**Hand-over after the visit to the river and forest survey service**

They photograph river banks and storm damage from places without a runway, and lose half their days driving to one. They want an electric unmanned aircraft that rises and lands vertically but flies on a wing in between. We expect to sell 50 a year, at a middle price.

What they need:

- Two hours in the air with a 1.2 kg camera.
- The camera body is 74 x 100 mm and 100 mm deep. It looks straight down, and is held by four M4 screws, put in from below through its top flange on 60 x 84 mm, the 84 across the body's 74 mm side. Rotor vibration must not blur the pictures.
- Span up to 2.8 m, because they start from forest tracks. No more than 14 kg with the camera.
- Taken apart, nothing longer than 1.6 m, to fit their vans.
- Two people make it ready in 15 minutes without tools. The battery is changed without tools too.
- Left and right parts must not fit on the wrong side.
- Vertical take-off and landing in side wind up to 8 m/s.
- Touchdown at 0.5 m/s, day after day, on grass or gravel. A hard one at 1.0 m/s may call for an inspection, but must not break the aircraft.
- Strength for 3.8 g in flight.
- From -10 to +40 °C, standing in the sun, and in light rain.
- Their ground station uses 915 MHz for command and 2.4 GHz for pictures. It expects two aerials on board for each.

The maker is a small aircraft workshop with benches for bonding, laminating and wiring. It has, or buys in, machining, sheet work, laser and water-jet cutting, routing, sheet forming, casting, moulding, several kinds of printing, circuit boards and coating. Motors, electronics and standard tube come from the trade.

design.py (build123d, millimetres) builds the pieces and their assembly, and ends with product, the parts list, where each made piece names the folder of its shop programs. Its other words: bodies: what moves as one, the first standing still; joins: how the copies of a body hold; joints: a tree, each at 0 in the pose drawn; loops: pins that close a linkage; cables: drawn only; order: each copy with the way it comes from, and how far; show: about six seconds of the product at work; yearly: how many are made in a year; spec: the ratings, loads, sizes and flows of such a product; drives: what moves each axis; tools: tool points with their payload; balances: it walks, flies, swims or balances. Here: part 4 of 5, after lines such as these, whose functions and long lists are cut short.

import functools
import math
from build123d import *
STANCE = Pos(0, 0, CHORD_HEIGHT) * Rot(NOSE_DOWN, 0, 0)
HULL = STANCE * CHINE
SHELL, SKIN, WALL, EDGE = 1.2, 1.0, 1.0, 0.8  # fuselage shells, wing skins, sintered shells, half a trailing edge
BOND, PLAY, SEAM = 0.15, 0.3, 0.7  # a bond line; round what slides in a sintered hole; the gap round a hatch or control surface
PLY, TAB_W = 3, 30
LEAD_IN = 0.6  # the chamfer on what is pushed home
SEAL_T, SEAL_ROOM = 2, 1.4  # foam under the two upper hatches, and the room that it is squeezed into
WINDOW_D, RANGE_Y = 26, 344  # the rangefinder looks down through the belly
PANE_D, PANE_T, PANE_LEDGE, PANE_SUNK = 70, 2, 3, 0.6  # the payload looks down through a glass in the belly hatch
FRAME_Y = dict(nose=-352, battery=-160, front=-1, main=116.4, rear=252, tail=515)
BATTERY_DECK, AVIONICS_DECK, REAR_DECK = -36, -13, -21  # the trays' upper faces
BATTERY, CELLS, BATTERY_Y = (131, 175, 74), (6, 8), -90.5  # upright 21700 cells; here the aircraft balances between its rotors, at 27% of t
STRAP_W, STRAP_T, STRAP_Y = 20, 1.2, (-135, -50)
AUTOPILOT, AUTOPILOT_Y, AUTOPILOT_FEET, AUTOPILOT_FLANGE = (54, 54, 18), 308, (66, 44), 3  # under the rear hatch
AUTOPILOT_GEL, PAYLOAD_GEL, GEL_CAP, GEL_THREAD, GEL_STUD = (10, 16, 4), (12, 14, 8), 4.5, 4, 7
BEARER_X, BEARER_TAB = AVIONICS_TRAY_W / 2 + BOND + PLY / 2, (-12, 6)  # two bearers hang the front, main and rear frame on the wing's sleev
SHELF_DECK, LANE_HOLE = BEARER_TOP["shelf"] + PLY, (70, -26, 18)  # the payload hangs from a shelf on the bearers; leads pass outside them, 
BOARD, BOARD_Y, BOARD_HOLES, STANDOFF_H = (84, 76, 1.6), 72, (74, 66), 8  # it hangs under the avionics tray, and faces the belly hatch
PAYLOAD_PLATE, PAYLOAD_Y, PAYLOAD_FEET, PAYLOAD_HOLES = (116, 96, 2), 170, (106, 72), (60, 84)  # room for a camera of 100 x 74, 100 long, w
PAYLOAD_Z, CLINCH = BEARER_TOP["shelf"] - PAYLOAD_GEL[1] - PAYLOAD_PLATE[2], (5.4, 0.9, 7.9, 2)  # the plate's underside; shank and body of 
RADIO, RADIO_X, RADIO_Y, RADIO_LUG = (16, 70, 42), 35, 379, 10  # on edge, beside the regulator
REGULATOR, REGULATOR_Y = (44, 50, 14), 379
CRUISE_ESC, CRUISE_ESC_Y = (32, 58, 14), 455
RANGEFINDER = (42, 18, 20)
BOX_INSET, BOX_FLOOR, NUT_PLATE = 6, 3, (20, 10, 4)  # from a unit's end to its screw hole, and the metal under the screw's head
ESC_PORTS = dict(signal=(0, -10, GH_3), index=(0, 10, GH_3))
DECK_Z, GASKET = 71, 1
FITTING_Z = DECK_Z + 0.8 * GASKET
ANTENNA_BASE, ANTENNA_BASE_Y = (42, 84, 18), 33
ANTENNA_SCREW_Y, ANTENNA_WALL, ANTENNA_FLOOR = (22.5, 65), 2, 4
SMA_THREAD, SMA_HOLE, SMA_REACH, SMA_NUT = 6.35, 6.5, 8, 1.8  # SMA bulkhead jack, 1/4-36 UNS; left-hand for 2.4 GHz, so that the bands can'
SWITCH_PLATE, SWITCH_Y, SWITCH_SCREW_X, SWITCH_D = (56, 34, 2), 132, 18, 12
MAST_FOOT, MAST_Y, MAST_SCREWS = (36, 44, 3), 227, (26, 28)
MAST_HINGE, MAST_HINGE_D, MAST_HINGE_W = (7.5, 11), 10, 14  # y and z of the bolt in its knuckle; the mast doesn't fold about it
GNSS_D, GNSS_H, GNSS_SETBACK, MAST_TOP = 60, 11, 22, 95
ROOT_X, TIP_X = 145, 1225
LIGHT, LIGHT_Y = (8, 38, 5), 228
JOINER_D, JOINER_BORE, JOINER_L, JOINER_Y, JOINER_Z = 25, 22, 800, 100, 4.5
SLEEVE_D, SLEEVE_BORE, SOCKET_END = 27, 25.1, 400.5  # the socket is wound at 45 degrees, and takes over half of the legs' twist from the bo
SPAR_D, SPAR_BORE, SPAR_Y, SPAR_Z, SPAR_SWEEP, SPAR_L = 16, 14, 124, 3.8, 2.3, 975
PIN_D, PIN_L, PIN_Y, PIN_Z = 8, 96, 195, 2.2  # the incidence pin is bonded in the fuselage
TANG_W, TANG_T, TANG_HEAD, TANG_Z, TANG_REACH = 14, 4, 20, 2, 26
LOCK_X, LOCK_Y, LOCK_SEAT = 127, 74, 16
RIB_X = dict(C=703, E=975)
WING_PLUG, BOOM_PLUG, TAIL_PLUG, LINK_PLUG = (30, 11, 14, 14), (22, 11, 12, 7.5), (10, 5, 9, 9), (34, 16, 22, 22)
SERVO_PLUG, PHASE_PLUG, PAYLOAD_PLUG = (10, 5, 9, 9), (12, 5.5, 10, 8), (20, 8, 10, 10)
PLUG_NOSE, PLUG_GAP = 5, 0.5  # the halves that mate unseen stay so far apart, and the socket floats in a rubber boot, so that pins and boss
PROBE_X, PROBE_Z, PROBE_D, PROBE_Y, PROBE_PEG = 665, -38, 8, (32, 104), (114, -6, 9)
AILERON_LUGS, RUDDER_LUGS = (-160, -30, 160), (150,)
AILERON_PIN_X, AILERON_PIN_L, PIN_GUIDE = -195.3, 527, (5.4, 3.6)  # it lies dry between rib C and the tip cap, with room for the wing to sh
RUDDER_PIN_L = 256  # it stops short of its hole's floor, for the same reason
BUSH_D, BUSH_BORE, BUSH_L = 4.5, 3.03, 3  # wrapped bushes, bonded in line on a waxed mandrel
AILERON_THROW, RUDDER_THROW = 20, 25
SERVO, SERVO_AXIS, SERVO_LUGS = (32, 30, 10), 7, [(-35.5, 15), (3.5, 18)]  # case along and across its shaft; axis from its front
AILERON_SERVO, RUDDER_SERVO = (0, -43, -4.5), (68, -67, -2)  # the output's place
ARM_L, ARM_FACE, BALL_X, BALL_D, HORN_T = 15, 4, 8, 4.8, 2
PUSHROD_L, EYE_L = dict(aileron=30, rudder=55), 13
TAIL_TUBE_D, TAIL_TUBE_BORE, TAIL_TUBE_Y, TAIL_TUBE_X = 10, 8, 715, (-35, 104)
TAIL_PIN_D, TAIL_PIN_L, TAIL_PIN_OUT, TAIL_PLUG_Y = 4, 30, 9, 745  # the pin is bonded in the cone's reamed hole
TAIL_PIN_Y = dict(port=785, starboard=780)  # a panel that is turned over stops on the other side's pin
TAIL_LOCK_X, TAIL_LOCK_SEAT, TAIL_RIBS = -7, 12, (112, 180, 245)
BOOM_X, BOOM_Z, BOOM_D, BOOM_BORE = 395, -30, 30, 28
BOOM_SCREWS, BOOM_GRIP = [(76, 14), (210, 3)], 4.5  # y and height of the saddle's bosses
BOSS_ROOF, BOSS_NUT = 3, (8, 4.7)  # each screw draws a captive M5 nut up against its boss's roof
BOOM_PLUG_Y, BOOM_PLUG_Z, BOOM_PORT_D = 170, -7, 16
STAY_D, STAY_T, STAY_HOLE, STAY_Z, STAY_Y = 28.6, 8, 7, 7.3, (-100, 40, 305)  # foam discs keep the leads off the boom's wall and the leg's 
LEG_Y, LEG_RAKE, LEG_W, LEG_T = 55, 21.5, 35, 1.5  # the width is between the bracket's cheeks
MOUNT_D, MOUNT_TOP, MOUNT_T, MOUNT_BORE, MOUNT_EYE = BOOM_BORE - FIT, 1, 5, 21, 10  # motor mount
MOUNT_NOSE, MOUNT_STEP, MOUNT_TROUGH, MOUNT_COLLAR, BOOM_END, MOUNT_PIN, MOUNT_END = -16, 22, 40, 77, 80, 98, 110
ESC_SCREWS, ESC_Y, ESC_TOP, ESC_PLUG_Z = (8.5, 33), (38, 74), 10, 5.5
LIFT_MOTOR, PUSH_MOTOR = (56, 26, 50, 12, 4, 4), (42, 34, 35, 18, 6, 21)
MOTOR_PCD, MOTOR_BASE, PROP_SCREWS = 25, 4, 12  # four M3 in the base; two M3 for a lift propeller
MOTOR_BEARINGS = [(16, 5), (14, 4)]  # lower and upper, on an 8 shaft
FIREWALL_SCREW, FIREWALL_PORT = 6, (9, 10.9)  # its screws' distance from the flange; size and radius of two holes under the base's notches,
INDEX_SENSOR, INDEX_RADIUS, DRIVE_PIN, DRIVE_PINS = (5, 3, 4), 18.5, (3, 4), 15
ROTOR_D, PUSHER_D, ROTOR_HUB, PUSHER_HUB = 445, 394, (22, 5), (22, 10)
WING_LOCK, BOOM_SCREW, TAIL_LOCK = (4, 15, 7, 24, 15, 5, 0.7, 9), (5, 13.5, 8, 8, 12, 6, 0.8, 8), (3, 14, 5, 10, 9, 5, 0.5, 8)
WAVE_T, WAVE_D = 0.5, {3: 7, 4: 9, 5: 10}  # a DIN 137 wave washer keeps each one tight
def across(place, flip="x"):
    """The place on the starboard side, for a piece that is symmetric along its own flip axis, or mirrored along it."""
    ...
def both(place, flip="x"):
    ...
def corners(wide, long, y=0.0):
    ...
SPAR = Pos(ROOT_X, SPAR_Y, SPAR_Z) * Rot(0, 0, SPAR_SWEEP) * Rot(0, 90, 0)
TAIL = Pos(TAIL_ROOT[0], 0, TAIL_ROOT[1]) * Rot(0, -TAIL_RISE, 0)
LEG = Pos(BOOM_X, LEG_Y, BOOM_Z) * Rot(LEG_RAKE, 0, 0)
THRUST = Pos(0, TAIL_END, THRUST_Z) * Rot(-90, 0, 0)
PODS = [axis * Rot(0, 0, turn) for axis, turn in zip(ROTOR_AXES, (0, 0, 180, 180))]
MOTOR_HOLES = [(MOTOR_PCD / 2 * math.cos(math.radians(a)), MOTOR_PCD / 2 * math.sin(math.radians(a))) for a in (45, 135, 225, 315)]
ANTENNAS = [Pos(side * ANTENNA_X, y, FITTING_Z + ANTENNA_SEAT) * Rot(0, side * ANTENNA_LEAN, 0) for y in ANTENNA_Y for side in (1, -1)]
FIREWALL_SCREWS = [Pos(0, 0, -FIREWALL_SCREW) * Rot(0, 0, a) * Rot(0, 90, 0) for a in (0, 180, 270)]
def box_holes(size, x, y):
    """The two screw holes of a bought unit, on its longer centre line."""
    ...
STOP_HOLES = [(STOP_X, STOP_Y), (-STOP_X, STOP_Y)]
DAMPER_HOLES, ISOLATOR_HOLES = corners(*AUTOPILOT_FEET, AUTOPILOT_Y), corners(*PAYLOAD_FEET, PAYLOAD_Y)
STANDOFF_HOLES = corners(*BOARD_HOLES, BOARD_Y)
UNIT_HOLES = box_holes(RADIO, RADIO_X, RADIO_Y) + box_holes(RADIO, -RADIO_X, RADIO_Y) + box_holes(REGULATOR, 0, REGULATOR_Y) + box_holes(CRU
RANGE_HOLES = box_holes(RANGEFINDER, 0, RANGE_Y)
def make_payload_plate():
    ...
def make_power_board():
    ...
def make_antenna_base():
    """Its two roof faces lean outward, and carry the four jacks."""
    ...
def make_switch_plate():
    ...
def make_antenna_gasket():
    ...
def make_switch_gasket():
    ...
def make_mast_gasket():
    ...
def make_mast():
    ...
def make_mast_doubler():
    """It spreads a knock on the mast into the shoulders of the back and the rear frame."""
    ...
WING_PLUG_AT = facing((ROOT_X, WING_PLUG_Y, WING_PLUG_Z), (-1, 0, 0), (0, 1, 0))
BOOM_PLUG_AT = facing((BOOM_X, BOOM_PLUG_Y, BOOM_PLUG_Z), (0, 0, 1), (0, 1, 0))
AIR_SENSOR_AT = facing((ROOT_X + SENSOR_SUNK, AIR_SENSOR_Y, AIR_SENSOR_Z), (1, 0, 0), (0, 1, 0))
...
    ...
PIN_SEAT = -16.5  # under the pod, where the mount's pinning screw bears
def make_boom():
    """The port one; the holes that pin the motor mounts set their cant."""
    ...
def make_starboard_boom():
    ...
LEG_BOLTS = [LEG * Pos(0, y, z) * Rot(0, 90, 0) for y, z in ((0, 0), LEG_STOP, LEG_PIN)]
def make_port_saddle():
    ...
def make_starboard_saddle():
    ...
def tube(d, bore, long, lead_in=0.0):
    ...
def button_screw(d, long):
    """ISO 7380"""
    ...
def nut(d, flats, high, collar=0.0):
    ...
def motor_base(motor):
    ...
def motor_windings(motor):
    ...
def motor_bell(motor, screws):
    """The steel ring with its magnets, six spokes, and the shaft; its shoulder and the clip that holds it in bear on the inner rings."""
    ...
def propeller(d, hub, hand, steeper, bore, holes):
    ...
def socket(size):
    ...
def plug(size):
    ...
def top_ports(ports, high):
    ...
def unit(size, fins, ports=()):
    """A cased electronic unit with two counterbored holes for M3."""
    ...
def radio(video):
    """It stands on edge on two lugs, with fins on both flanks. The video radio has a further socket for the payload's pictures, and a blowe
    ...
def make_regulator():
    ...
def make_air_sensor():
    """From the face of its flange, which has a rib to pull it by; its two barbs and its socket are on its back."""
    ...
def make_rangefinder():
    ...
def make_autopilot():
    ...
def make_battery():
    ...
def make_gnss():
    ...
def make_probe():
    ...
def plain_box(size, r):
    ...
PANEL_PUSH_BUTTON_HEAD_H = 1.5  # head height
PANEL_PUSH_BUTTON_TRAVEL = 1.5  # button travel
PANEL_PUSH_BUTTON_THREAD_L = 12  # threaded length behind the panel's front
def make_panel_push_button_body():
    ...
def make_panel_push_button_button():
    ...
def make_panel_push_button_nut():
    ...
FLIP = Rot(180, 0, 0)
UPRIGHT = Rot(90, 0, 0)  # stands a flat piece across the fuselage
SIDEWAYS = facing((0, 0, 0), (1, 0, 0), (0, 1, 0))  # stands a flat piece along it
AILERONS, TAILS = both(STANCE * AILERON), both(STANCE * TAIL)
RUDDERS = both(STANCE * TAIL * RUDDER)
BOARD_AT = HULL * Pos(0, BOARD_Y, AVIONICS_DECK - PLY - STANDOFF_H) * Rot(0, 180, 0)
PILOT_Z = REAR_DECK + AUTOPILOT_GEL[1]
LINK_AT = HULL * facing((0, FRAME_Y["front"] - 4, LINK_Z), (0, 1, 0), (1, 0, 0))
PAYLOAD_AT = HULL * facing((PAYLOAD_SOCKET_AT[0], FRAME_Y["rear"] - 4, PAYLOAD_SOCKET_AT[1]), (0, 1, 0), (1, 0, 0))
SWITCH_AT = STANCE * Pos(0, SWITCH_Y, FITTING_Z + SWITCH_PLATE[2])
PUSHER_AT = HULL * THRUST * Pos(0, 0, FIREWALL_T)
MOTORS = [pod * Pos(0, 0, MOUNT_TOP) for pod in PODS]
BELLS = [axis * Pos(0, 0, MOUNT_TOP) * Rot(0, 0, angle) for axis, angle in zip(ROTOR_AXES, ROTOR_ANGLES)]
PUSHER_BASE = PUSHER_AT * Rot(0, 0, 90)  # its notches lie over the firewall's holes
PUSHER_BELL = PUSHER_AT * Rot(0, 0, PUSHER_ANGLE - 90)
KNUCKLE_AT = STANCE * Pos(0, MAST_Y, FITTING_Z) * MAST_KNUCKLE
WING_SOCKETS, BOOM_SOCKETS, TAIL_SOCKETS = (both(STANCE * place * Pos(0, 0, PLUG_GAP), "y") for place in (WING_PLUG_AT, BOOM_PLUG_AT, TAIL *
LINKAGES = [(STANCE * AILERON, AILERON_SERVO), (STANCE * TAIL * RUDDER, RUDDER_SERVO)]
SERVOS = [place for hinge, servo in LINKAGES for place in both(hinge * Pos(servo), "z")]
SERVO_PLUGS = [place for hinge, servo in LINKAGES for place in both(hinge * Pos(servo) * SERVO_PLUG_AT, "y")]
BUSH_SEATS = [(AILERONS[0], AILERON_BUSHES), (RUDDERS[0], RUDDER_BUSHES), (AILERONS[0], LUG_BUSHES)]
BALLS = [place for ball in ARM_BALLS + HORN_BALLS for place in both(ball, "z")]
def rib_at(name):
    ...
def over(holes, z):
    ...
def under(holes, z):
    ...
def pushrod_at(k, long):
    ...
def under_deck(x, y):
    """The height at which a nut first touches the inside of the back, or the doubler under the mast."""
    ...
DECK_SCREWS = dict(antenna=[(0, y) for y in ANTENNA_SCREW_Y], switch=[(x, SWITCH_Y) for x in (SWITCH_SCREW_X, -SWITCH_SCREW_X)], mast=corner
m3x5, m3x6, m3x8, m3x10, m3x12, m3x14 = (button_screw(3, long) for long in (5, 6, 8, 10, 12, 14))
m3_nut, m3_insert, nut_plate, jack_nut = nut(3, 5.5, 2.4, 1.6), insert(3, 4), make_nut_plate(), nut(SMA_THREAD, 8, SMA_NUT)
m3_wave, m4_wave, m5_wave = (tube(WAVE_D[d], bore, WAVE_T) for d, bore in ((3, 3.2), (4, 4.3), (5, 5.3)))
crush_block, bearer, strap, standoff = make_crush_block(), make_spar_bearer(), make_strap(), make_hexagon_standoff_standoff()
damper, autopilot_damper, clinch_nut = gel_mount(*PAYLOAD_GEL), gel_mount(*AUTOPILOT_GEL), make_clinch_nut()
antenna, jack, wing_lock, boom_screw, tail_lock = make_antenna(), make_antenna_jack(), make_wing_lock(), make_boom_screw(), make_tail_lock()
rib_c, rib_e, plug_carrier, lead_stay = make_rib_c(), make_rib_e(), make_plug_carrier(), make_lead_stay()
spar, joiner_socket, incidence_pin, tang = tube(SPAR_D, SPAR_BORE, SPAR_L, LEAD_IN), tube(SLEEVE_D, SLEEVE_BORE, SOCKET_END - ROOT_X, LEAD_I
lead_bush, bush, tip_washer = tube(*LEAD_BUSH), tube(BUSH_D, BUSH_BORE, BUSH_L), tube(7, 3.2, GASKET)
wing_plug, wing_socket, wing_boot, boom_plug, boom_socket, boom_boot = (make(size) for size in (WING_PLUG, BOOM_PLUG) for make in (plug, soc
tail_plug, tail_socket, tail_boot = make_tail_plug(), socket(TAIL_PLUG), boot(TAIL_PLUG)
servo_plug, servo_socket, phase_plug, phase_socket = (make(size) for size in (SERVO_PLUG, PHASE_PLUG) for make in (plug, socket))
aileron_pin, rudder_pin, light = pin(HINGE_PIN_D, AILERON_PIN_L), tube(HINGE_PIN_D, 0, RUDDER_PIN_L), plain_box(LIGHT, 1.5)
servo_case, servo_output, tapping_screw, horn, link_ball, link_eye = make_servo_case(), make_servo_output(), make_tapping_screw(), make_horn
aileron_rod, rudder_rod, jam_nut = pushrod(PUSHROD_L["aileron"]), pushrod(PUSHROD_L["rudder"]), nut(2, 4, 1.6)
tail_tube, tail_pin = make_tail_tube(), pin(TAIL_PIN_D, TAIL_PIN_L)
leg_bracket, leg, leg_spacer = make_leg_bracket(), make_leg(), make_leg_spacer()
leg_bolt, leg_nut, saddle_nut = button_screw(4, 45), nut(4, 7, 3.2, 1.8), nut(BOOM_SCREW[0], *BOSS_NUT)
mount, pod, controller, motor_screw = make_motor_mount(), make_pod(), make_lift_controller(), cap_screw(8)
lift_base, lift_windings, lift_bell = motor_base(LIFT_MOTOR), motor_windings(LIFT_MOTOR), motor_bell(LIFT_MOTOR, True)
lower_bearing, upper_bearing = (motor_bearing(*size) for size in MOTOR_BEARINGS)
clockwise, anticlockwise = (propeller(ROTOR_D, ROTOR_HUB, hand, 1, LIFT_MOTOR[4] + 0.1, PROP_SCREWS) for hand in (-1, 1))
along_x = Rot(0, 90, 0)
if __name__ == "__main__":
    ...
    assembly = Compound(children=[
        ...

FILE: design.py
        *[place * m3_nut for place in under(STOP_HOLES, BATTERY_DECK - PLY)],  # Stop nut
        HULL * Pos(0, BATTERY_Y, BATTERY_DECK) * make_battery(),  # Battery-1
        *[HULL * Pos(0, y, BATTERY_DECK) * strap for y in STRAP_Y],  # Battery strap
        LINK_AT * socket(LINK_PLUG),  # Power socket-1
        LINK_AT * plug(LINK_PLUG),  # Power link-1
        *[place * autopilot_damper for place in over(DAMPER_HOLES, REAR_DECK)],  # Autopilot damper
        *[place * damper for place in under(ISOLATOR_HOLES, SHELF_DECK - PLY)],  # Damper
        HULL * Pos(0, AUTOPILOT_Y, PILOT_Z) * make_autopilot(),  # Autopilot-1
        *[place * m3x6 for place in over(DAMPER_HOLES, PILOT_Z + AUTOPILOT_FLANGE)],  # Autopilot screw
        HULL * Pos(0, PAYLOAD_Y, PAYLOAD_Z) * make_payload_plate(),  # Payload plate-1
        *[place * clinch_nut for place in over(corners(*PAYLOAD_HOLES, PAYLOAD_Y), PAYLOAD_Z + PAYLOAD_PLATE[2])],  # Payload nut
        *[place * m3x5 for place in under(ISOLATOR_HOLES, PAYLOAD_Z)],  # Payload screw
        *[place * standoff for place in under(STANDOFF_HOLES, AVIONICS_DECK - PLY)],  # Standoff
        *[place * m3x6 for place in over(STANDOFF_HOLES, AVIONICS_DECK)],  # Standoff screw
        *[place * m3x5 for place in under(STANDOFF_HOLES, AVIONICS_DECK - PLY - STANDOFF_H - BOARD[2])],  # Board screw
        BOARD_AT * make_power_board(),  # Power board-1
        HULL * Pos(RADIO_X, RADIO_Y, REAR_DECK) * radio(False),  # Command radio-1
        HULL * Pos(-RADIO_X, RADIO_Y, REAR_DECK) * radio(True),  # Video radio-1
        HULL * Pos(0, REGULATOR_Y, REAR_DECK) * make_regulator(),  # Regulator-1
        HULL * Pos(0, CRUISE_ESC_Y, REAR_DECK) * unit(CRUISE_ESC, 5, top_ports(ESC_PORTS.values(), CRUISE_ESC[2])),  # Pusher controller-1
        HULL * Pos(0, RANGE_Y, REAR_DECK - PLY) * FLIP * make_rangefinder(),  # Rangefinder-1
        *[place * nut_plate for place in under(UNIT_HOLES + DAMPER_HOLES, REAR_DECK - PLY) + over(ISOLATOR_HOLES, SHELF_DECK)],  # Nut plate
        *[place * m3x10 for place in over(UNIT_HOLES, REAR_DECK + BOX_FLOOR)],  # Unit screw
        *[place * m3x6 for place in over(RANGE_HOLES, REAR_DECK)],  # Rangefinder screw
        PAYLOAD_AT * socket(PAYLOAD_PLUG),  # Payload socket-1
        STANCE * Pos(0, ANTENNA_BASE_Y, FITTING_Z - GASKET) * make_antenna_gasket(),  # Antenna gasket-1
        STANCE * Pos(0, SWITCH_Y, FITTING_Z - GASKET) * make_switch_gasket(),  # Switch gasket-1
        STANCE * Pos(0, MAST_Y, FITTING_Z - GASKET) * make_mast_gasket(),  # Mast gasket-1
        STANCE * Pos(0, 0, FITTING_Z) * make_antenna_base(),  # Antenna base-1
        *[STANCE * place * jack for place in ANTENNAS[0::2]],  # Command jack
        *[STANCE * place * jack for place in ANTENNAS[1::2]],  # Antenna jack
        *[STANCE * place * jack_nut for place in ANTENNAS[0::2]],  # Command jack nut
        *[STANCE * place * jack_nut for place in ANTENNAS[1::2]],  # Antenna jack nut
        *[STANCE * place * Pos(0, 0, SMA_NUT) * antenna for place in ANTENNAS[0::2]],  # Command antenna
        *[STANCE * place * Pos(0, 0, SMA_NUT) * antenna for place in ANTENNAS[1::2]],  # Antenna
        STANCE * Pos(0, SWITCH_Y, FITTING_Z) * make_switch_plate(),  # Switch plate-1
        SWITCH_AT * make_panel_push_button_body(),  # Arming switch-1
        SWITCH_AT * make_panel_push_button_button(),  # Arming button-1
        SWITCH_AT * make_panel_push_button_nut(),  # Switch nut-1
        STANCE * Pos(0, MAST_Y, FITTING_Z) * make_mast(),  # Mast-1
        KNUCKLE_AT * Pos(0, 0, MAST_HINGE_W / 2) * button_screw(3, 20),  # Knuckle bolt-1
        KNUCKLE_AT * FLIP * Pos(0, 0, MAST_HINGE_W / 2) * m3_nut,  # Knuckle nut-1
        STANCE * Pos(0, MAST_Y + GNSS_SETBACK, FITTING_Z + MAST_TOP) * make_gnss(),  # GNSS antenna-1
        HULL * make_mast_doubler(),  # Mast doubler-1
        *[STANCE * Pos(x, y, FITTING_Z + ANTENNA_FLOOR) * m3x12 for x, y in DECK_SCREWS["antenna"]],  # Antenna screw
        *[STANCE * Pos(x, y, FITTING_Z + SWITCH_PLATE[2]) * m3x10 for x, y in DECK_SCREWS["switch"]],  # Switch screw
        *[STANCE * Pos(x, y, FITTING_Z + MAST_FOOT[2]) * m3x14 for x, y in DECK_SCREWS["mast"]],  # Mast screw
        *[STANCE * Pos(x, y, under_deck(x, y)) * FLIP * m3_nut for spots in DECK_SCREWS.values() for x, y in spots],  # Deck nut
        STANCE * make_port_fairing(),  # Port fairing-1
        STANCE * make_starboard_fairing(),  # Starboard fairing-1
        STANCE * Pos(BOND - ROOT_X, JOINER_Y, JOINER_Z) * along_x * tube(SLEEVE_D, SLEEVE_BORE, 2 * (ROOT_X - BOND), LEAD_IN / 2),  # Spar sleeve-1
        *[place * incidence_pin for place in both(STANCE * Pos(BEARER_X - PLY / 2, PIN_Y, PIN_Z) * along_x)],  # Incidence pin
        STANCE * Pos(-JOINER_L / 2, JOINER_Y, JOINER_Z) * along_x * tube(JOINER_D, JOINER_BORE, JOINER_L, LEAD_IN),  # Joiner-1
        *[place * wing_socket for place in WING_SOCKETS],  # Wing socket
        *[place * wing_boot for place in WING_SOCKETS],  # Wing boot
        *[place * m4_wave for place in both(STANCE * Pos(LOCK_X, LOCK_Y, LOCK_SEAT - WAVE_T))],  # Wing washer
        *[place * wing_lock for place in both(STANCE * Pos(LOCK_X, LOCK_Y, LOCK_SEAT))],  # Wing lock
        HULL * make_tail_cone(),  # Tail cone-1
        STANCE * make_fin(),  # Fin-1
        STANCE * make_fin_foot(),  # Fin foot-1
        *[place * m3_wave for place in both(STANCE * TAIL * Pos(TAIL_LOCK_X, TAIL_TUBE_Y, TAIL_LOCK_SEAT))],  # Tail washer
        *[place * tail_lock for place in both(STANCE * TAIL * Pos(TAIL_LOCK_X, TAIL_TUBE_Y, TAIL_LOCK_SEAT + WAVE_T))],  # Tail lock
        *[place * tail_socket for place in TAIL_SOCKETS],  # Tail socket
        *[place * tail_boot for place in TAIL_SOCKETS],  # Tail boot
        HULL * THRUST * make_firewall(),  # Firewall-1
        *[PUSHER_AT * Pos(0, side * FIREWALL_PORT[1], 0) * FLIP * lead_bush for side in (1, -1)],  # Lead bush
        PUSHER_AT * Pos(0, -INDEX_RADIUS, 0) * plain_box(INDEX_SENSOR, 0.5),  # Index sensor-1
        *[HULL * THRUST * place * Pos(0, 0, FIREWALL_SEAT + 0.5) * m3x6 for place in FIREWALL_SCREWS],  # Firewall screw
        PUSHER_BASE * motor_base(PUSH_MOTOR),  # Pusher base-1
        PUSHER_BASE * motor_windings(PUSH_MOTOR),  # Pusher windings-1
        PUSHER_AT * Pos(0, 0, 1.5) * lower_bearing,  # Pusher front bearing-1
        PUSHER_AT * Pos(0, 0, PUSH_MOTOR[1] - 5 - MOTOR_BEARINGS[1][1]) * upper_bearing,  # Pusher rear bearing-1
        PUSHER_BELL * motor_bell(PUSH_MOTOR, False),  # Pusher bell-1
        *[HULL * THRUST * Pos(x, y, 0) * FLIP * m3x6 for x, y in MOTOR_HOLES],  # Pusher screw
        PUSHER_BELL * Pos(0, 0, PUSH_MOTOR[1] + PUSHER_HUB[1] / 2) * FLIP * propeller(PUSHER_D, PUSHER_HUB, 1, 1.5, PUSH_MOTOR[4] + 0.1, DRIVE_PINS),  # Pusher propeller-1
        PUSHER_BELL * Pos(0, 0, PUSH_MOTOR[1] + PUSHER_HUB[1]) * tube(12, 6.4, 1.6),  # Pusher washer-1
        PUSHER_BELL * Pos(0, 0, PUSH_MOTOR[1] + PUSHER_HUB[1] + 1.6) * nut(6, 10, 5.2, 1.8),  # Pusher nut-1
        STANCE * make_port_upper_skin(),  # Port upper skin-1
        STANCE * make_port_lower_skin(),  # Port lower skin-1
        STANCE * make_starboard_upper_skin(),  # Starboard upper skin-1
        STANCE * make_starboard_lower_skin(),  # Starboard lower skin-1
        STANCE * make_port_root_rib(),  # Port root rib-1
        STANCE * make_starboard_root_rib(),  # Starboard root rib-1
        STANCE * make_port_hardpoint(),  # Port hardpoint-1
        STANCE * make_starboard_hardpoint(),  # Starboard hardpoint-1
        *[place * rib_c for place in rib_at("C")],  # Rib C
        *[place * rib_e for place in rib_at("E")],  # Rib E
        STANCE * make_port_inner_core(),  # Port inner core-1
        STANCE * make_starboard_inner_core(),  # Starboard inner core-1
        STANCE * make_port_middle_core(),  # Port middle core-1
        STANCE * make_starboard_middle_core(),  # Starboard middle core-1
        STANCE * make_port_outer_core(),  # Port outer core-1
        STANCE * make_starboard_outer_core(),  # Starboard outer core-1
        STANCE * make_port_tip_core(),  # Port tip core-1
        STANCE * make_starboard_tip_core(),  # Starboard tip core-1
        *[place * spar for place in both(STANCE * SPAR * Pos(0, 0, 0.5))],  # Spar
        *[place * joiner_socket for place in both(STANCE * Pos(ROOT_X, JOINER_Y, JOINER_Z) * along_x)],  # Joiner socket
        *[STANCE * Pos(side * ROOT_X, LOCK_Y, TANG_Z) * Rot(0, 0, 90 - side * 90) * tang for side in (1, -1)],  # Tang
        *[place * wing_plug for place in both(STANCE * WING_PLUG_AT, "y")],  # Wing plug
        *[place * boom_socket for place in BOOM_SOCKETS],  # Boom socket
        *[place * boom_boot for place in BOOM_SOCKETS],  # Boom boot
        STANCE * make_port_tip_cap(),  # Port tip cap-1
        STANCE * make_starboard_tip_cap(),  # Starboard tip cap-1
        *[place * m3_insert for place in both(STANCE * CAP_SCREW_AT * Pos(0, 0, -SKIN - BOND - 0.2))],  # Tip insert
        *[place * tip_washer for place in both(STANCE * CAP_SCREW_AT * Pos(0, 0, -0.1 * GASKET))],  # Tip washer
        *[place * m3x6 for place in both(STANCE * CAP_SCREW_AT * Pos(0, 0, 0.9 * GASKET))],  # Tip screw
        *[place * light for place in both(STANCE * Pos(LIGHT_X + LIGHT[0] / 2, LIGHT_Y, -1))],  # Position light
        STANCE * make_probe_mast(),  # Probe mast-1
        STANCE * Pos(PROBE_X, PROBE_Y[0], PROBE_Z) * Rot(-90, 0, 0) * make_probe(),  # Air probe-1
        STANCE * AIR_SENSOR_AT * make_air_sensor(),  # Air sensor-1
        *[STANCE * place * tapping_screw for place in SENSOR_SCREWS_AT],  # Sensor screw
        AILERONS[0] * make_port_hinge_spar(),  # Port hinge spar-1
        AILERONS[1] * make_starboard_hinge_spar(),  # Starboard hinge spar-1
        AILERONS[0] * make_port_aileron(),  # Port aileron-1
        AILERONS[1] * make_starboard_aileron(),  # Starboard aileron-1
        *[place * aileron_pin for place in both(AILERONS[0] * Pos(AILERON_PIN_X, 0, 0) * along_x)],  # Aileron pin
        AILERONS[0] * Pos(AILERON_SERVO) * make_port_servo_frame(),  # Port servo frame-1
        across(AILERONS[0] * Pos(AILERON_SERVO)) * make_starboard_servo_frame(),  # Starboard servo frame-1

        TAILS[0] * make_port_tail_panel(),  # Port tail panel-1
        TAILS[1] * make_starboard_tail_panel(),  # Starboard tail panel-1
        RUDDERS[0] * make_port_ruddervator(),  # Port ruddervator-1
        RUDDERS[1] * make_starboard_ruddervator(),  # Starboard ruddervator-1
        *[place * rudder_pin for place in both(RUDDERS[0] * Pos(0.5, 0, 0) * along_x)],  # Ruddervator pin
        *[place * bush for hinge, seats in BUSH_SEATS for x in seats for place in both(hinge * Pos(x, 0, 0) * along_x)],  # Hinge bush
        *[place * tail_tube for place in both(TAILS[0] * Pos(0, TAIL_TUBE_Y, 0) * along_x)],  # Tail tube
        *[both(TAILS[0] * Pos(TAIL_PIN_OUT - TAIL_PIN_L, y, 0) * along_x)[k] * tail_pin for k, y in enumerate(TAIL_PIN_Y.values())],  # Tail pin
        *[place * tail_plug for place in both(TAILS[0] * TAIL_PLUG_AT, "y")],  # Tail plug
        *[place * servo_case for place in SERVOS],  # Servo case
        *[place * servo_plug for place in SERVO_PLUGS],  # Servo plug
        *[place * servo_socket for place in SERVO_PLUGS[:2]],  # Servo socket
        *[place * servo_output for hinge, servo in LINKAGES for place in both(hinge * Pos(servo), "y")],  # Servo output
        *[place * tapping_screw for hinge, servo in LINKAGES for x, y in SERVO_LUGS for place in both(hinge * Pos(servo) * Pos(x, y, -1) * FLIP)],  # Servo screw
        *[place * Pos(0, 0, -HORN_T / 2) * horn for hinge, servo in LINKAGES for place in both(hinge * Pos(servo[0] + ARM_FACE - HORN_T / 2, 0, 0) * SIDEWAYS, "z")],  # Horn
        *[place * link_ball for place in BALLS],  # Link ball
        *[place * link_eye for place in BALLS],  # Link eye
        *[place * Pos(0, EYE_L, 0) * Rot(-90, 0, 0) * jam_nut for place in BALLS],  # Jam nut
        *[place * aileron_rod for place in pushrod_at(0, PUSHROD_L["aileron"])],  # Aileron pushrod
        *[place * rudder_rod for place in pushrod_at(1, PUSHROD_L["rudder"])],  # Ruddervator pushrod
        STANCE * make_port_saddle(),  # Port saddle-1
        STANCE * make_starboard_saddle(),  # Starboard saddle-1
        *[place * saddle_nut for y, z in BOOM_SCREWS for place in both(STANCE * Pos(BOOM_X, y, z - BOSS_ROOF - BOSS_NUT[1]))],  # Saddle nut
        *[place * m5_wave for y, z in BOOM_SCREWS for place in both(STANCE * Pos(BOOM_X, y, z + BOOM_GRIP - WAVE_T))],  # Boom washer
        *[place * boom_screw for y, z in BOOM_SCREWS for place in both(STANCE * Pos(BOOM_X, y, z + BOOM_GRIP))],  # Boom screw
        *[place * boom_plug for place in both(STANCE * BOOM_PLUG_AT, "y")],  # Boom plug
        *[place * plug_carrier for place in both(STANCE * Pos(BOOM_X, BOOM_PLUG_Y, BOOM_Z))],  # Plug carrier
        *[place * lead_stay for y in STAY_Y for place in both(STANCE * Pos(BOOM_X, y + STAY_T / 2, BOOM_Z) * UPRIGHT)],  # Lead stay
        STANCE * Pos(BOOM_X, 0, BOOM_Z) * make_boom(),  # Boom-1
        STANCE * Pos(-BOOM_X, 0, BOOM_Z) * make_starboard_boom(),  # Starboard boom-1
        *[place * leg_bracket for place in both(STANCE * LEG)],  # Leg bracket
        *[place * leg for place in both(STANCE * LEG)],  # Leg
        *[place * leg_spacer for bolt in LEG_BOLTS for place in both(STANCE * bolt)],  # Leg spacer
        *[place * leg_bolt for bolt in LEG_BOLTS for place in both(STANCE * bolt * Pos(0, 0, LEG_W / 2 + LEG_T))],  # Leg bolt
        *[place * leg_nut for bolt in LEG_BOLTS for place in both(STANCE * bolt * FLIP * Pos(0, 0, LEG_W / 2 + LEG_T))],  # Leg nut
        *[place * mount for place in PODS],  # Motor mount
        *[place * controller for place in PODS],  # Lift controller
        *[place * ESC_PLUG_AT * phase_plug for place in PODS],  # Controller plug
        *[place * Pos(side * ESC_SCREWS[0], ESC_SCREWS[1], MOUNT_TOP + 1.5) * m3x6 for place in PODS for side in (1, -1)],  # Controller screw
        *[place * pod for place in PODS],  # Pod
        *[place * Pos(0, MOUNT_PIN, PIN_SEAT) * FLIP * m3x6 for place in PODS],  # Mount screw
        *[place * PHASE_PLUG_AT * phase_socket for place in PODS],  # Phase socket
        *[place * PHASE_PLUG_AT * phase_plug for place in PODS],  # Phase plug
        *[place * lift_base for place in MOTORS],  # Lift base
        *[place * lift_windings for place in MOTORS],  # Lift windings
        *[place * Pos(0, 0, 1.5) * lower_bearing for place in MOTORS],  # Lift lower bearing
        *[place * Pos(0, 0, LIFT_MOTOR[1] - 5 - MOTOR_BEARINGS[1][1]) * upper_bearing for place in MOTORS],  # Lift upper bearing
        *[place * lift_bell for place in BELLS],  # Lift bell
        *[place * Pos(x, y, MOUNT_TOP - MOUNT_T) * FLIP * motor_screw for place in PODS for x, y in MOTOR_HOLES],  # Motor screw
        *[BELLS[k] * Pos(0, 0, LIFT_MOTOR[1] + ROTOR_HUB[1] / 2) * clockwise for k in (0, 3)],  # Clockwise propeller
        *[BELLS[k] * Pos(0, 0, LIFT_MOTOR[1] + ROTOR_HUB[1] / 2) * anticlockwise for k in (1, 2)],  # Anticlockwise propeller
        *[place * Pos(side * PROP_SCREWS / 2, 0, LIFT_MOTOR[1] + ROTOR_HUB[1]) * m3x8 for place in BELLS for side in (1, -1)],  # Propeller screw
    ])


# ---------------------------------------------------------------- product

SIDES = {1: "Port", 2: "Starboard"}
GREY, BLACK, CARBON, PLYWOOD = "#c9ced8 paint", "black plastic", "#26272a plastic", "birch"


def n(name, *numbers):
    return [f"{name}-{k}" for k in numbers or (1,)]


def every(name, count):
    return n(name, *range(1, count + 1))


def point(place, *at):
    return [round(v, 2) for v in (place * Pos(*at)).position]


def way(place, *along):
    return [round(v, 4) for v in ((place * Pos(*along)).position - place.position).normalized()]


def made(name, material, finish, threads=None):
    return {name: {"folder": name.lower().replace(" ", "_"), "material": material, "finish": finish, **({"threads": threads} if threads else {})}}


def bought(name, what, grams=None, material="plastic", finish=BLACK, threads=None):
    return {name: {"bought": what, **({"grams": grams, "material": material, "finish": finish} if grams else {}), **({"threads": threads} if threads else {})}}


def tapped(spots, z0, z1, d=3, pitch=0.5):
    return [{"male": False, "d": d, "pitch": pitch, "from": [x, y, z0], "to": [x, y, z1]} for x, y in spots]


def threaded(sizes, z0, z1):
    return [{"male": True, "d": sizes[0], "pitch": sizes[6], "from": [0, 0, z0], "to": [0, 0, z1]}]


LIFT_UNIT = "brushless outrunner motor 5012, 220 KV, for 12 cells, 51 V 28 A 1200 W, shaft 4"
PUSH_UNIT = "brushless outrunner motor 3518, 210 KV, for 12 cells, 51 V 22 A 900 W, shaft M6 with two drive pins, and an index magnet"
SERVO_UNIT = "thin digital wing servo 10 mm, steel gears 300:1, 7.4 V 1.5 A, 0.8 N m, 25-tooth spline with arm"
LINK_UNIT, SWITCH_UNIT = "ball link M2 with ball stud", "panel push button 12 mm, momentary, raised, 2 A"
pieces = {}
for entry in [
    *[made(name, "ASA", GREY) for name in ("Lower shell", "Upper shell")],
    *[made(f"{side} {name} skin", "ASA", GREY) for side in SIDES.values() for name in ("upper", "lower")],
    *[made(f"{side} {name}", "PA12", GREY) for side in SIDES.values() for name in ("fairing", "aileron", "hinge spar", "tail panel", "ruddervator", "saddle", "servo frame")],
    *[made(f"{side} {name}", "PA12", "grey plastic") for side in SIDES.values() for name in ("root rib", "hardpoint", "longeron", "tail longeron", *(f"{bay} core" for bay in CORE_X))],
    *[made(f"{side} tip cap", "PA12", "#55565e paint") for side in SIDES.values()],
    *[made(name, "PA12", "dark grey plastic") for name in ("Front hatch frame", "Rear hatch frame", "Belly hatch frame", "Mast doubler", "Nose liner", "Plug carrier")],
    made("Crush block", "foam", "black foam"), made("Lead stay", "foam", "grey foam"),
    *[made(name, "PA12", "black paint") for name in ("Antenna base", "Mast", "Probe mast", "Latch wing")],
    *[made(name, "PA12", GREY) for name in ("Front hatch", "Rear hatch", "Belly hatch", "Belly skid", "Tail cone", "Fin")], made("Pod", "PA12", "#b5a99a paint"), made("Leg", "PA12", "#4d453e paint"),
    *[made(f"{name.title()} frame", "plywood", PLYWOOD) for name in FRAME_Y],
    *[made(name, "plywood", PLYWOOD) for name in ("Spar bearer", "Battery tray", "Avionics tray", "Payload shelf", "Rear tray", "Battery stop", *(f"Rib {k}" for k in RIB_X))],
    made("Payload plate", "aluminium 6061-T6", "aluminium"), made("Switch plate", "aluminium 6061-T6", "aluminium"), made("Leg bracket", "aluminium 5052-H32", "black anodised"),
    made("Tang", "aluminium 7075-T6", "aluminium", tapped([(LOCK_X - ROOT_X, 0)], 0, TANG_T, 4, 0.7)), made("Horn", "aluminium 7075-T6", "black anodised"),
    made("Tail tube", "aluminium 7075-T6", "aluminium",
         [{"male": False, "d": TAIL_LOCK[0], "pitch": TAIL_LOCK[6], "from": [-TAIL_TUBE_D / 2, 0, TAIL_LOCK_X], "to": [TAIL_TUBE_D / 2, 0, TAIL_LOCK_X]}]),
    made("Leg spacer", "aluminium 6061-T6", "aluminium"), made("Nut plate", "aluminium 6061-T6", "aluminium", tapped([(0, 0)], 0, NUT_PLATE[2])),
    *[made(name, "aluminium 6061-T6", GREY) for name in ("Boom", "Starboard boom")], made("Motor mount", "aluminium 6061-T6", "black anodised"), made("Firewall", "aluminium 6061-T6", "black anodised"),
    made("Wing lock", "aluminium 7075-T6", "black anodised", threaded(WING_LOCK, -WING_LOCK[1], WING_LOCK[7] - WING_LOCK[1])),
    made("Boom screw", "aluminium 7075-T6", "aluminium", threaded(BOOM_SCREW, -BOOM_SCREW[1], BOOM_SCREW[7] - BOOM_SCREW[1])),
    made("Tail lock", "aluminium 7075-T6", "black anodised", threaded(TAIL_LOCK, -TAIL_LOCK[1], TAIL_LOCK[7] - TAIL_LOCK[1])),
    *[made(f"{name} gasket", "rubber EPDM", "black rubber") for name in ("Antenna", "Switch", "Mast")], made("Fin foot", "rubber EPDM", "grey rubber"), made("Power board", "FR4", "green"),
    *[bought(name, "ISO7380 M3x6") for name in ("Hatch screw", "Tip screw", "Autopilot screw", "Standoff screw", "Rangefinder screw", "Firewall screw", "Pusher screw",
                                                 "Controller screw", "Mount screw")],
    bought("Payload screw", "ISO7380 M3x5"), bought("Payload nut", "CLINCH M4"), bought("Tip insert", "INSERT M3x4"), bought("Sensor screw", "TAPPING 2.2x6.5"),
    bought("Board screw", "ISO7380 M3x5"), bought("Propeller screw", "ISO7380 M3x8"), bought("Unit screw", "ISO7380 M3x10"), bought("Switch screw", "ISO7380 M3x10"),
    bought("Antenna screw", "ISO7380 M3x12"), bought("Mast screw", "ISO7380 M3x14"), bought("Stop screw", "ISO7380 M3x14"), bought("Motor screw", "ISO4762 M3x8"),
    bought("Deck nut", "ISO10511 M3"), bought("Stop nut", "ISO10511 M3"), bought("Leg bolt", "ISO7380 M4x45"), bought("Leg nut", "ISO10511 M4"),
    bought("Pusher washer", "ISO7089 M6"), bought("Pusher nut", "ISO7040 M6"), bought("Servo screw", "TAPPING 2.2x6.5"), bought("Tail pin", f"ISO2338 {TAIL_PIN_D}x{TAIL_PIN_L}"),
    bought("Hatch insert", "INSERT M3x4"), bought("Saddle nut", "ISO4032 M5"), bought("Knuckle bolt", "ISO7380 M3x20"), bought("Knuckle nut", "ISO10511 M3"),
    bought("Jam nut", "ISO4032 M2"), bought("Aileron pushrod", f"ROD M2x{PUSHROD_L['aileron']}"), bought("Ruddervator pushrod", f"ROD M2x{PUSHROD_L['rudder']}"),
    bought("Latch screw", "ISO4017 M3x8"), bought("Wing washer", "DIN137 M4"), bought("Boom washer", "DIN137 M5"), bought("Tail washer", "DIN137 M3"),
    *[bought(f"{name} seal", f"self-adhesive soft EPDM foam strip, {SEAL_T} thick, cut to fit", grams, "foam EPDM", "black foam") for name, grams in (("Front", 2), ("Rear", 1))],
    bought("Standoff", "hexagon standoff M3 x 8, female-female, 5.5 across flats, brass", 1.41, "brass", "brass", tapped([(0, 0)], 0, STANDOFF_H / 2) + tapped([(0, 0)], STANDOFF_H, STANDOFF_H / 2)),
    *[bought(name, f"silicone gel mount {d} x {high} M3, stud and tapped hole, {rate} N/mm", grams, "aluminium and silicone", "blue rubber",
             [{"male": True, "d": 3, "pitch": 0.5, "from": [0, 0, 0], "to": [0, 0, -GEL_STUD]}] + tapped([(0, 0)], high, high - GEL_THREAD))
      for name, (d, high, _), rate, grams in (("Damper", PAYLOAD_GEL, 4, 3), ("Autopilot damper", AUTOPILOT_GEL, 0.7, 2))],
    bought("Hinge bush", "wrapped composite bush 3 x 4.5 x 3", 0.2, "mild steel strip with sintered bronze and PTFE lining", "tin-plated steel"),
    bought("Tip washer", "EPDM sealing washer 3.2 x 7 x 1", 0.04, "rubber EPDM", "black rubber"),
    bought("Lead bush", "nylon insulating bush 9 x 7.6 x 6", 0.2, "PA6"), bought("Payload window", f"coated glass disc {PANE_D} x {PANE_T}", 19, "glass", "clear"),
    bought("Battery", "lithium-ion battery pack 12S4P 21700, 43.2 V 18 Ah, 160 A, with protection board, fuse, thermistor and lifting loop", 3700, "lithium-ion cells", "blue plastic"),
    bought("Battery strap", "hook-and-loop battery strap 20 mm", 7, "fabric", "black fabric"),
    bought("Power socket", "anti-spark battery connector QS8-S, socket, 80 V 110 A, 180 A peak", 22),
    bought("Power link", "anti-spark battery connector QS8-S, plug, 80 V 110 A, 180 A peak", 22),
    bought("Autopilot", "autopilot with two inertial units and two barometers, 5 V 3 W", 75, "aluminium", "orange anodised"),
    bought("Command radio", "command radio module 915 MHz, two channels with band filters, 12 V 5 W", 55, "aluminium", "black anodised"),
    bought("Video radio", "video radio module 2.4 GHz, two channels with band filters, Ethernet input and a blower in its heat sink, 12 V 8.5 W", 60, "aluminium", "black anodised"),
    bought("Regulator", "step-down regulator module, 80 V in, 2 x 5 V 3 A, 7.4 V 8 A and 2 x 12 V 3 A out, each fused on its own", 50, "aluminium", "red anodised"),
    bought("Pusher controller", "brushless speed controller 80 V 40 A, with heat sink and propeller parking", 55, "aluminium", "black anodised"),
    bought("Index sensor", "Hall switch, potted, 5 V 0.02 W", 0.3),
    bought("Lift controller", "brushless speed controller 80 V 40 A, with heat sink", 26, "aluminium", "black anodised"),
    bought("Rangefinder", "laser rangefinder module 40 m, 5 V 0.5 W", 12, threads=tapped(box_holes(RANGEFINDER, 0, 0), 0, 5)),
    *[bought(name, f"rod antenna {band}", 9, threads=tapped([(0, 0)], 0, 7, SMA_THREAD, 0.7)) for name, band in (("Command antenna", "915 MHz, SMA plug"), ("Antenna", "2.4 GHz, left-hand SMA plug"))],
    *[entry for name, thread in (("Command", "SMA"), ("Antenna", "left-hand SMA")) for entry in (
        bought(f"{name} jack", f"{thread} bulkhead jack, 50 ohm", 2.5, "brass", "gold", [{"male": True, "d": SMA_THREAD, "pitch": 0.7, "from": [0, 0, -ANTENNA_WALL], "to": [0, 0, SMA_REACH]}]),
        bought(f"{name} jack nut", f"{thread} panel nut 1/4-36, 8 across flats", 0.4, "brass", "blackened steel", tapped([(0, 0)], 0, SMA_NUT, SMA_THREAD, 0.7)))],
    bought("GNSS antenna", "GNSS receiver with compass, disc 60, 5 V 0.5 W", 38, finish="#23272e plastic"),
    bought("Arming switch", SWITCH_UNIT, 5, "stainless steel 304", "stainless steel", [{"male": True, "d": SWITCH_D, "pitch": 0.75, "from": [0, 0, 0], "to": [0, 0, -PANEL_PUSH_BUTTON_THREAD_L]}]),
    bought("Arming button", SWITCH_UNIT, 0.8, "stainless steel 304", "stainless steel"), bought("Switch nut", SWITCH_UNIT, 1.1, "nickel brass", "nickel", tapped([(0, 0)], -2, -5, SWITCH_D, 0.75)),
    bought("Air probe", "pitot-static tube 8 x 72", 7, "aluminium", "black anodised"), bought("Air sensor", "digital airspeed sensor with flange, 5 V 0.02 W", 4),
    bought("Position light", "LED position light 5 V 1 W", 2, "PC", "clear"),
    bought("Joiner", f"carbon tube 25 x 22, {JOINER_L} long", 137, "carbon fibre", CARBON), bought("Spar sleeve", "carbon sleeve tube 27 x 25.1, 290 long", 35, "carbon fibre", CARBON),
    bought("Joiner socket", "carbon sleeve tube 27 x 25.1, wound at 45 degrees, 255.5 long", 31, "carbon fibre", CARBON), bought("Spar", f"carbon tube 16 x 14, {SPAR_L} long", 71, "carbon fibre", CARBON),
    bought("Incidence pin", f"carbon rod {PIN_D} x {PIN_L}", 7.5, "carbon fibre", CARBON), bought("Aileron pin", f"carbon rod 3 x {AILERON_PIN_L}", 5.8, "carbon fibre", CARBON),
    bought("Ruddervator pin", f"carbon rod 3 x {RUDDER_PIN_L}", 3, "carbon fibre", CARBON),
    *[entry for name, what, grams in (("Wing", "keyed connector, 2 x 60 A and 10 signal pins", 7), ("Boom", "keyed connector, 2 x 60 A and 4 signal pins", 5), ("Tail", "keyed connector, 3 x 3 A", 0.6))
      for entry in (bought(f"{name} plug", f"{what}, plug", grams), bought(f"{name} socket", f"{what}, floating socket", grams),
                    bought(f"{name} boot", f"{what}, floating socket", round(0.2 + grams / 10, 1), "rubber EPDM", "black rubber"))],
    *[bought(f"{name} {half}", f"{what}, {half}", grams) for name, what, grams in (("Servo", "keyed servo connector, 3 x 3 A", 0.6), ("Phase", "keyed motor connector, 3 x 30 A", 1.5))
      for half in ("plug", "socket")],
    bought("Controller plug", "keyed connector, 2 x 30 A and 2 signal pins, plug", 1.5),
    bought("Payload socket", "keyed connector, 2 x 3 A and 8 signal pins, socket", 2),
    bought("Lift base", LIFT_UNIT, 20, "aluminium 7075", "black anodised", tapped(MOTOR_HOLES, 0, MOTOR_BASE)), bought("Lift windings", LIFT_UNIT, 105, "copper on silicon steel", "copper"),
    bought("Lift lower bearing", LIFT_UNIT, 4, "bearing steel", "steel"), bought("Lift upper bearing", LIFT_UNIT, 2, "bearing steel", "steel"),
    bought("Lift bell", LIFT_UNIT, 85, "aluminium and steel", "black anodised", tapped([(PROP_SCREWS / 2, 0), (-PROP_SCREWS / 2, 0)], LIFT_MOTOR[1], LIFT_MOTOR[1] - 4)),
    bought("Pusher base", PUSH_UNIT, 18, "aluminium 7075", "black anodised", tapped(MOTOR_HOLES, 0, MOTOR_BASE)), bought("Pusher windings", PUSH_UNIT, 85, "copper on silicon steel", "copper"),
    bought("Pusher front bearing", PUSH_UNIT, 4, "bearing steel", "steel"), bought("Pusher rear bearing", PUSH_UNIT, 2, "bearing steel", "steel"),
    bought("Pusher bell", PUSH_UNIT, 80, "aluminium and steel", "black anodised",
           [{"male": True, "d": 6, "pitch": 1, "from": [0, 0, PUSH_MOTOR[1] + PUSHER_HUB[1]], "to": [0, 0, PUSH_MOTOR[1] + PUSH_MOTOR[5]]}]),
    bought("Clockwise propeller", "carbon propeller 17.5 x 6, clockwise", 30, "carbon fibre", "#4a4a4e plastic"),
    bought("Anticlockwise propeller", "carbon propeller 17.5 x 6, anticlockwise", 30, "carbon fibre", "#4a4a4e plastic"),
    bought("Pusher propeller", "carbon pusher propeller 15.5 x 9", 32, "carbon fibre", "#3c3a38 plastic"),
    bought("Servo case", SERVO_UNIT, 25, "aluminium", "black anodised"),
    bought("Servo output", SERVO_UNIT, 3, "steel", "red anodised", [{"male": False, "d": 2, "pitch": 0.4, "from": [ARM_FACE, 0, -ARM_L], "to": [ARM_FACE - 2.5, 0, -ARM_L]}]),
    bought("Link ball", LINK_UNIT, 0.6, "brass", "brass", [{"male": True, "d": 2, "pitch": 0.4, "from": [ARM_FACE - BALL_X, 0, 0], "to": [ARM_FACE - BALL_X - 2.4, 0, 0]}]),
    bought("Link eye", LINK_UNIT, 0.3, "PA6", BLACK, [{"male": False, "d": 2, "pitch": 0.4, "from": [0, EYE_L, 0], "to": [0, 5, 0]}]),
]:
    pieces.update(entry)

# Moving parts. Rotors 1 to 4: port front, starboard front, port rear, starboard rear; linkages 1 to 4: ailerons, then ruddervators.
ROTORS = {1: "port front rotor", 2: "starboard front rotor", 3: "port rear rotor", 4: "starboard rear rotor"}
PROPELLERS = {1: "Clockwise propeller-1", 2: "Anticlockwise propeller-1", 3: "Anticlockwise propeller-2", 4: "Clockwise propeller-2"}
SURFACES = {1: "Port aileron", 2: "Starboard aileron", 3: "Port ruddervator", 4: "Starboard ruddervator"}
BUSHES = {k: n("Hinge bush", *range(first, first + 6, 2)) for k, first in zip(SURFACES, (1, 2, 7, 8))}
SPAR_BUSHES = {k: n("Hinge bush", *range(k + 12, k + 18, 2)) for k in SIDES}
BOOMS = {1: "Boom-1", 2: "Starboard boom-1"}
PUSHRODS = dict(zip(SURFACES, every("Aileron pushrod", 2) + every("Ruddervator pushrod", 2)))
bodies = {"airframe": [], "pusher": ["Pusher bell-1", "Pusher propeller-1", "Pusher washer-1", "Pusher nut-1"], "arming button": ["Arming button-1"]}
joints = [{"name": "pusher", "type": "hinge", "on": "airframe", "moves": "pusher", "at": point(PUSHER_AT, 0, 0, 10), "axis": way(PUSHER_AT, 0, 0, -1)},
          {"name": "arming button", "type": "slide", "on": "airframe", "moves": "arming button", "at": point(SWITCH_AT, 0, 0, PANEL_PUSH_BUTTON_HEAD_H), "axis": way(SWITCH_AT, 0, 0, -1),
           "range": [0, PANEL_PUSH_BUTTON_TRAVEL]}]
drives = [{"joint": "pusher", "by": ["Pusher base-1", "Pusher bell-1"], "rated": 0.6, "peak": 1.0, "speed": 48000}]
loops = []
for k, name in ROTORS.items():
    bodies[name] = [f"Lift bell-{k}", PROPELLERS[k], *n("Propeller screw", 2 * k - 1, 2 * k)]
    joints.append({"name": name, "type": "hinge", "on": "airframe", "moves": name, "at": point(MOTORS[k - 1], 0, 0, 10), "axis": way(MOTORS[k - 1], 0, 0, 1)})
    drives.append({"joint": name, "by": [f"Lift base-{k}", f"Lift bell-{k}"], "rated": 0.9, "peak": 1.2, "speed": 45000})
for k, surface in SURFACES.items():
    name, hinge, throw = surface.lower(), (AILERONS + RUDDERS)[k - 1], AILERON_THROW if k < 3 else RUDDER_THROW
    axis = way(hinge, 1, 0, 0)
    bodies[name] = [f"{surface}-1", f"Horn-{k}", f"Link ball-{k + 4}", *BUSHES[k]]
    bodies[f"{name} servo arm"] = [f"Servo output-{k}", f"Link ball-{k}"]
    bodies[f"{name} pushrod"] = [PUSHRODS[k], *n("Link eye", k, k + 4), *n("Jam nut", k, k + 4)]
    joints += [{"name": name, "type": "hinge", "on": "airframe", "moves": name, "at": point(hinge, 0 if k < 3 else (-1) ** (k + 1) * RUDDER_LUGS[0], 0, 0), "axis": axis, "range": [-throw, throw]},
               {"name": f"{name} servo", "type": "hinge", "on": "airframe", "moves": f"{name} servo arm", "at": point(SERVOS[k - 1], -3, 0, 0), "axis": axis},
               {"name": f"{name} link", "type": "hinge", "on": f"{name} servo arm", "moves": f"{name} pushrod", "at": point(BALLS[k - 1], 0, 0, 0), "axis": axis}]
    loops.append({"between": [f"{name} pushrod", name], "type": "ball", "at": point(BALLS[k + 3], 0, 0, 0), "axis": axis})
    drives.append({"joint": name, "by": [f"Servo case-{k}", f"Servo output-{k}"], "rated": 0.5, "peak": 0.8, "speed": 400})


def bond(piece, *others, how="glue"):
    return [[piece, other, how] for other in others]


FRAMES = [f"{name.title()} frame-1" for name in FRAME_Y]
SEAM_STRIPS = ["Nose liner-1", "Front hatch frame-1", *[f"{side} {name}-1" for side in SIDES.values() for name in ("longeron", "tail longeron")]]
joins = [
    *bond("Lower shell-1", *FRAMES, *SEAM_STRIPS, "Upper shell-1", "Belly hatch frame-1", "Belly skid-1", "Tail cone-1"), *bond("Belly hatch-1", "Payload window-1"),
    *bond("Upper shell-1", *FRAMES[:1], *FRAMES[2:], *SEAM_STRIPS, "Rear hatch frame-1", "Tail cone-1", "Port fairing-1", "Starboard fairing-1"),
    *bond("Battery tray-1", "Nose frame-1", "Battery frame-1", "Front frame-1", *every("Crush block", 2)), *bond("Avionics tray-1", "Front frame-1", "Main frame-1"),
    *bond("Payload shelf-1", "Main frame-1", "Rear frame-1", *n("Nut plate", 13, 14, 15, 16)), *bond("Payload plate-1", *every("Payload nut", 4), how="press"),
    *bond("Rear tray-1", "Rear frame-1", "Tail frame-1"), *bond("Spar sleeve-1", "Main frame-1", "Port fairing-1", "Starboard fairing-1"),
    *bond("Fin-1", "Tail cone-1", "Fin foot-1"), *bond("Tail cone-1", *every("Tail boot", 2), *every("Tail pin", 2)),
    *bond("Front frame-1", "Power socket-1"), *bond("Mast-1", "GNSS antenna-1"), *bond("Power socket-1", "Power link-1", how="press"),
    *bond("Front hatch frame-1", "Hatch insert-1", how="press"), *bond("Rear hatch frame-1", *n("Hatch insert", 2, 3, 4, 5), how="press"),
    *bond("Belly hatch frame-1", *n("Hatch insert", 6, 7, 8, 9), how="press"), *bond("Battery-1", *every("Battery strap", 2), how="tie"),
    *bond("Battery tray-1", *every("Battery strap", 2), how="tie"), *bond("Probe mast-1", "Port lower skin-1", "Air probe-1"),
    *bond("Front hatch frame-1", "Front seal-1"), *bond("Rear hatch frame-1", "Rear seal-1"), *bond("Latch wing-1", "Latch screw-1"), *bond("Mast doubler-1", "Upper shell-1", "Rear frame-1"),
    *bond("Rear tray-1", *every("Nut plate", 12)), *bond("Rear frame-1", "Payload socket-1"), *bond("Firewall-1", *every("Lead bush", 2), "Index sensor-1"),
]


def spanwise(k):
    """What is bonded between a wing's skins, from the root outward. The root rib is not: it is held by the two tubes."""
    side = SIDES[k]
    return [f"{side} inner core-1", f"{side} hardpoint-1", f"{side} middle core-1", f"Rib C-{k}", f"{side} outer core-1", f"Rib E-{k}", f"{side} tip core-1"]


for k, side in SIDES.items():
    ribs = spanwise(k)
    joins += [*bond(f"{side} lower skin-1", *ribs, f"{side} hinge spar-1", f"{side} servo frame-1", f"{side} upper skin-1"), *bond(f"{side} upper skin-1", *ribs, f"{side} hinge spar-1"),
              *[join for carbon in (f"Spar-{k}", f"Joiner socket-{k}") for join in bond(carbon, f"{side} root rib-1", f"{side} hardpoint-1")],
              *[join for inner, outer in zip(ribs, ribs[1:]) for join in bond(inner, outer)],
              *bond(f"Spar bearer-{k}", "Front frame-1", "Main frame-1", "Rear frame-1", "Avionics tray-1", "Payload shelf-1", "Spar sleeve-1", f"Incidence pin-{k}"),
              *bond(f"{side} root rib-1", f"Tang-{k}", f"Wing plug-{k}"), *bond(f"{side} hardpoint-1", f"Boom boot-{k}"),
              *bond(f"{side} fairing-1", f"Wing boot-{k}", f"Incidence pin-{k}"), *bond(f"{side} tip cap-1", f"Position light-{k}"), *bond(f"{side} tip cap-1", f"Tip insert-{k}", how="press"),
              *bond(f"{side} hinge spar-1", *SPAR_BUSHES[k]), *bond(f"{side} aileron-1", f"Horn-{k}", *BUSHES[k]), *bond(f"{side} ruddervator-1", f"Horn-{k + 2}", *BUSHES[k + 2]),
              *bond(f"{side} servo frame-1", f"Servo socket-{k}"), *bond(f"Servo socket-{k}", f"Servo plug-{k}", how="press"), *bond(f"Tail plug-{k}", f"Servo plug-{k + 2}", how="press"),
              *bond(f"{side} tail panel-1", f"Tail tube-{k}", f"Tail plug-{k}", f"Ruddervator pin-{k}"),  # that pin goes in dry, and has a drop of glue at the root's face only
              *bond(f"{side} saddle-1", BOOMS[k], f"Plug carrier-{k}", *n("Saddle nut", k, k + 2)), *bond(f"Plug carrier-{k}", f"Boom plug-{k}"),
              *bond(BOOMS[k], *n("Motor mount", k, k + 2)), *bond(BOOMS[k], *n("Lead stay", k, k + 2, k + 4), how="press"),
              *bond(f"{side} saddle-1", *n("Leg spacer", k, k + 2)), *bond(f"Leg-{k}", f"Leg spacer-{k + 4}")]
for k in ROTORS:
    joins += [*bond(f"Pod-{k}", f"Phase socket-{k}", how="snap"), *bond(f"Phase socket-{k}", f"Phase plug-{k}", how="press"), *bond(f"Lift controller-{k}", f"Controller plug-{k}", how="press")]


# Order of assembly
def put(copies, place=None, along=None, travel=30):
    return {"put": [copies] if isinstance(copies, str) else list(copies), **({"from": way(place, *along), "travel": travel} if place else {})}


def put_by(copy, *moves):
    """Along several straight moves from its place outward; each is a place, a way in its axes, and a length."""
    return {"put": [copy], "path": [[round(travel * v, 2) for v in way(place, *along)] for place, along, travel in moves]}


def group(name, *steps):
    return {"group": name, "steps": list(steps)}


UP, DOWN, FORE, AFT, PORT, STARBOARD = (0, 0, 1), (0, 0, -1), (0, -1, 0), (0, 1, 0), (1, 0, 0), (-1, 0, 0)
OUT, IN = {1: PORT, 2: STARBOARD}, {1: STARBOARD, 2: PORT}


def linkage(k, hinge):
    """Servo, screws, plug and pushrod of a control surface."""
    lugs, out = n("Servo screw", *[4 * ((k - 1) // 2) + 2 * lug + (k - 1) % 2 + 1 for lug in (0, 1)]), OUT[2 - k % 2]
    return [put([f"Servo case-{k}", f"Servo output-{k}"], hinge, DOWN), put(lugs, hinge, DOWN), put_by(f"Servo plug-{k}", (hinge, out, PLUG_NOSE + 1), (hinge, DOWN, 20)),
            group(f"pushrod {k}", put(PUSHRODS[k]), *[put(copies, BALLS[end - 1], FORE, 15) for end in (k, k + 4) for copies in (f"Jam nut-{end}", [f"Link eye-{end}", f"Link ball-{end}"])]),
            put(f"@pushrod {k}", hinge, out, 6)]


def beside_lug(bush, hinge, k):
    """A bush goes in through the slot for its lug."""
    return put_by(bush, (hinge, IN[k], BUSH_L + 1), (hinge, FORE, 15))


def wing(k):
    """Ribs and cores are threaded on the spar, which lines them up before they meet the skins and their glue."""
    side, hinge, spar, probe = SIDES[k], AILERONS[k - 1], both(STANCE * SPAR)[k - 1], k == 1
    return group(
        f"{side} wing", put(f"{side} lower skin-1"),
        group(f"{side} skeleton", put(f"Spar-{k}"),
              group(f"{side} root rib", put(f"{side} root rib-1"), put(f"Tang-{k}", STANCE, OUT[k], 50), put(f"Wing plug-{k}", STANCE, IN[k])), put(f"@{side} root rib", spar, DOWN),
              *[put(piece, spar, UP, SPAR_L) for piece in spanwise(k)], put(f"Joiner socket-{k}", STANCE, IN[k], 280)),
        put(f"@{side} skeleton", STANCE, UP, 40), put([f"Boom socket-{k}", f"Boom boot-{k}"], STANCE, DOWN),
        group(f"{side} servo frame", put(f"{side} servo frame-1"), put(f"Servo socket-{k}", hinge, IN[k], 15)), put(f"@{side} servo frame", STANCE, UP, 40),
        group(f"{side} hinge spar", put(f"{side} hinge spar-1"), put(SPAR_BUSHES[k], hinge, OUT[k], 10)), put(f"@{side} hinge spar", STANCE, UP, 50),
        *[put("Probe mast-1", STANCE, DOWN), put("Air probe-1", STANCE, FORE)] * probe, put(f"{side} upper skin-1", STANCE, UP, 40),
        *[put("Air sensor-1", STANCE, IN[k]), put(every("Sensor screw", 2), STANCE, IN[k], 15)] * probe,
        group(f"{side} aileron", put(f"{side} aileron-1"), put(f"Horn-{k}", hinge, DOWN), *[beside_lug(bush, hinge, k) for bush in BUSHES[k]]),
        put(f"@{side} aileron", hinge, AFT, 60), put(f"Aileron pin-{k}", hinge, OUT[k], AILERON_PIN_L),
        group(f"{side} tip", put(f"{side} tip cap-1"), put(f"Tip insert-{k}", STANCE, DOWN, 12), put(f"Position light-{k}", STANCE, OUT[k], 15)),
        put(f"@{side} tip", STANCE, OUT[k]), put(f"Tip washer-{k}", STANCE, DOWN, 12), put(f"Tip screw-{k}", STANCE, DOWN, 12), *linkage(k, hinge))


def tail(k):
    side, panel, (inner, middle, outer) = SIDES[k], TAILS[k - 1], BUSHES[k + 2]
    return group(f"{side} tail", put(f"{side} tail panel-1"), put([f"Tail tube-{k}", f"Tail plug-{k}"], panel, IN[k], 110),
                 group(f"{side} ruddervator", put(f"{side} ruddervator-1"), put(inner, panel, IN[k], 10), beside_lug(middle, panel, k), put(outer, panel, OUT[k], 10)),
                 put(f"@{side} ruddervator", panel, AFT, 80),
                 put(f"Ruddervator pin-{k}", panel, IN[k], 265), put(f"Horn-{k + 2}", panel, DOWN), *linkage(k + 2, panel))


def lift_drive(k):
    pod = PODS[k - 1]
    return [put(f"Motor mount-{k}", pod, FORE, 35), group(f"controller {k}", put(f"Lift controller-{k}"), put(f"Controller plug-{k}", pod, AFT, 10)),
            put_by(f"@controller {k}", (pod, FORE, 7), (pod, UP, 30)), put(n("Controller screw", 2 * k - 1, 2 * k), pod, UP), put(f"Pod-{k}", pod, FORE, 145),
            put(f"Mount screw-{k}", pod, DOWN), put(f"Phase socket-{k}", pod, UP, 40), put_by(f"Phase plug-{k}", (pod, PORT, PLUG_NOSE + 0.5), (pod, UP, 40)),
            put([f"Lift {part}-{k}" for part in ("base", "windings", "lower bearing", "upper bearing", "bell")], pod, UP),
            put(n("Motor screw", *range(4 * k - 3, 4 * k + 1)), pod, DOWN)]
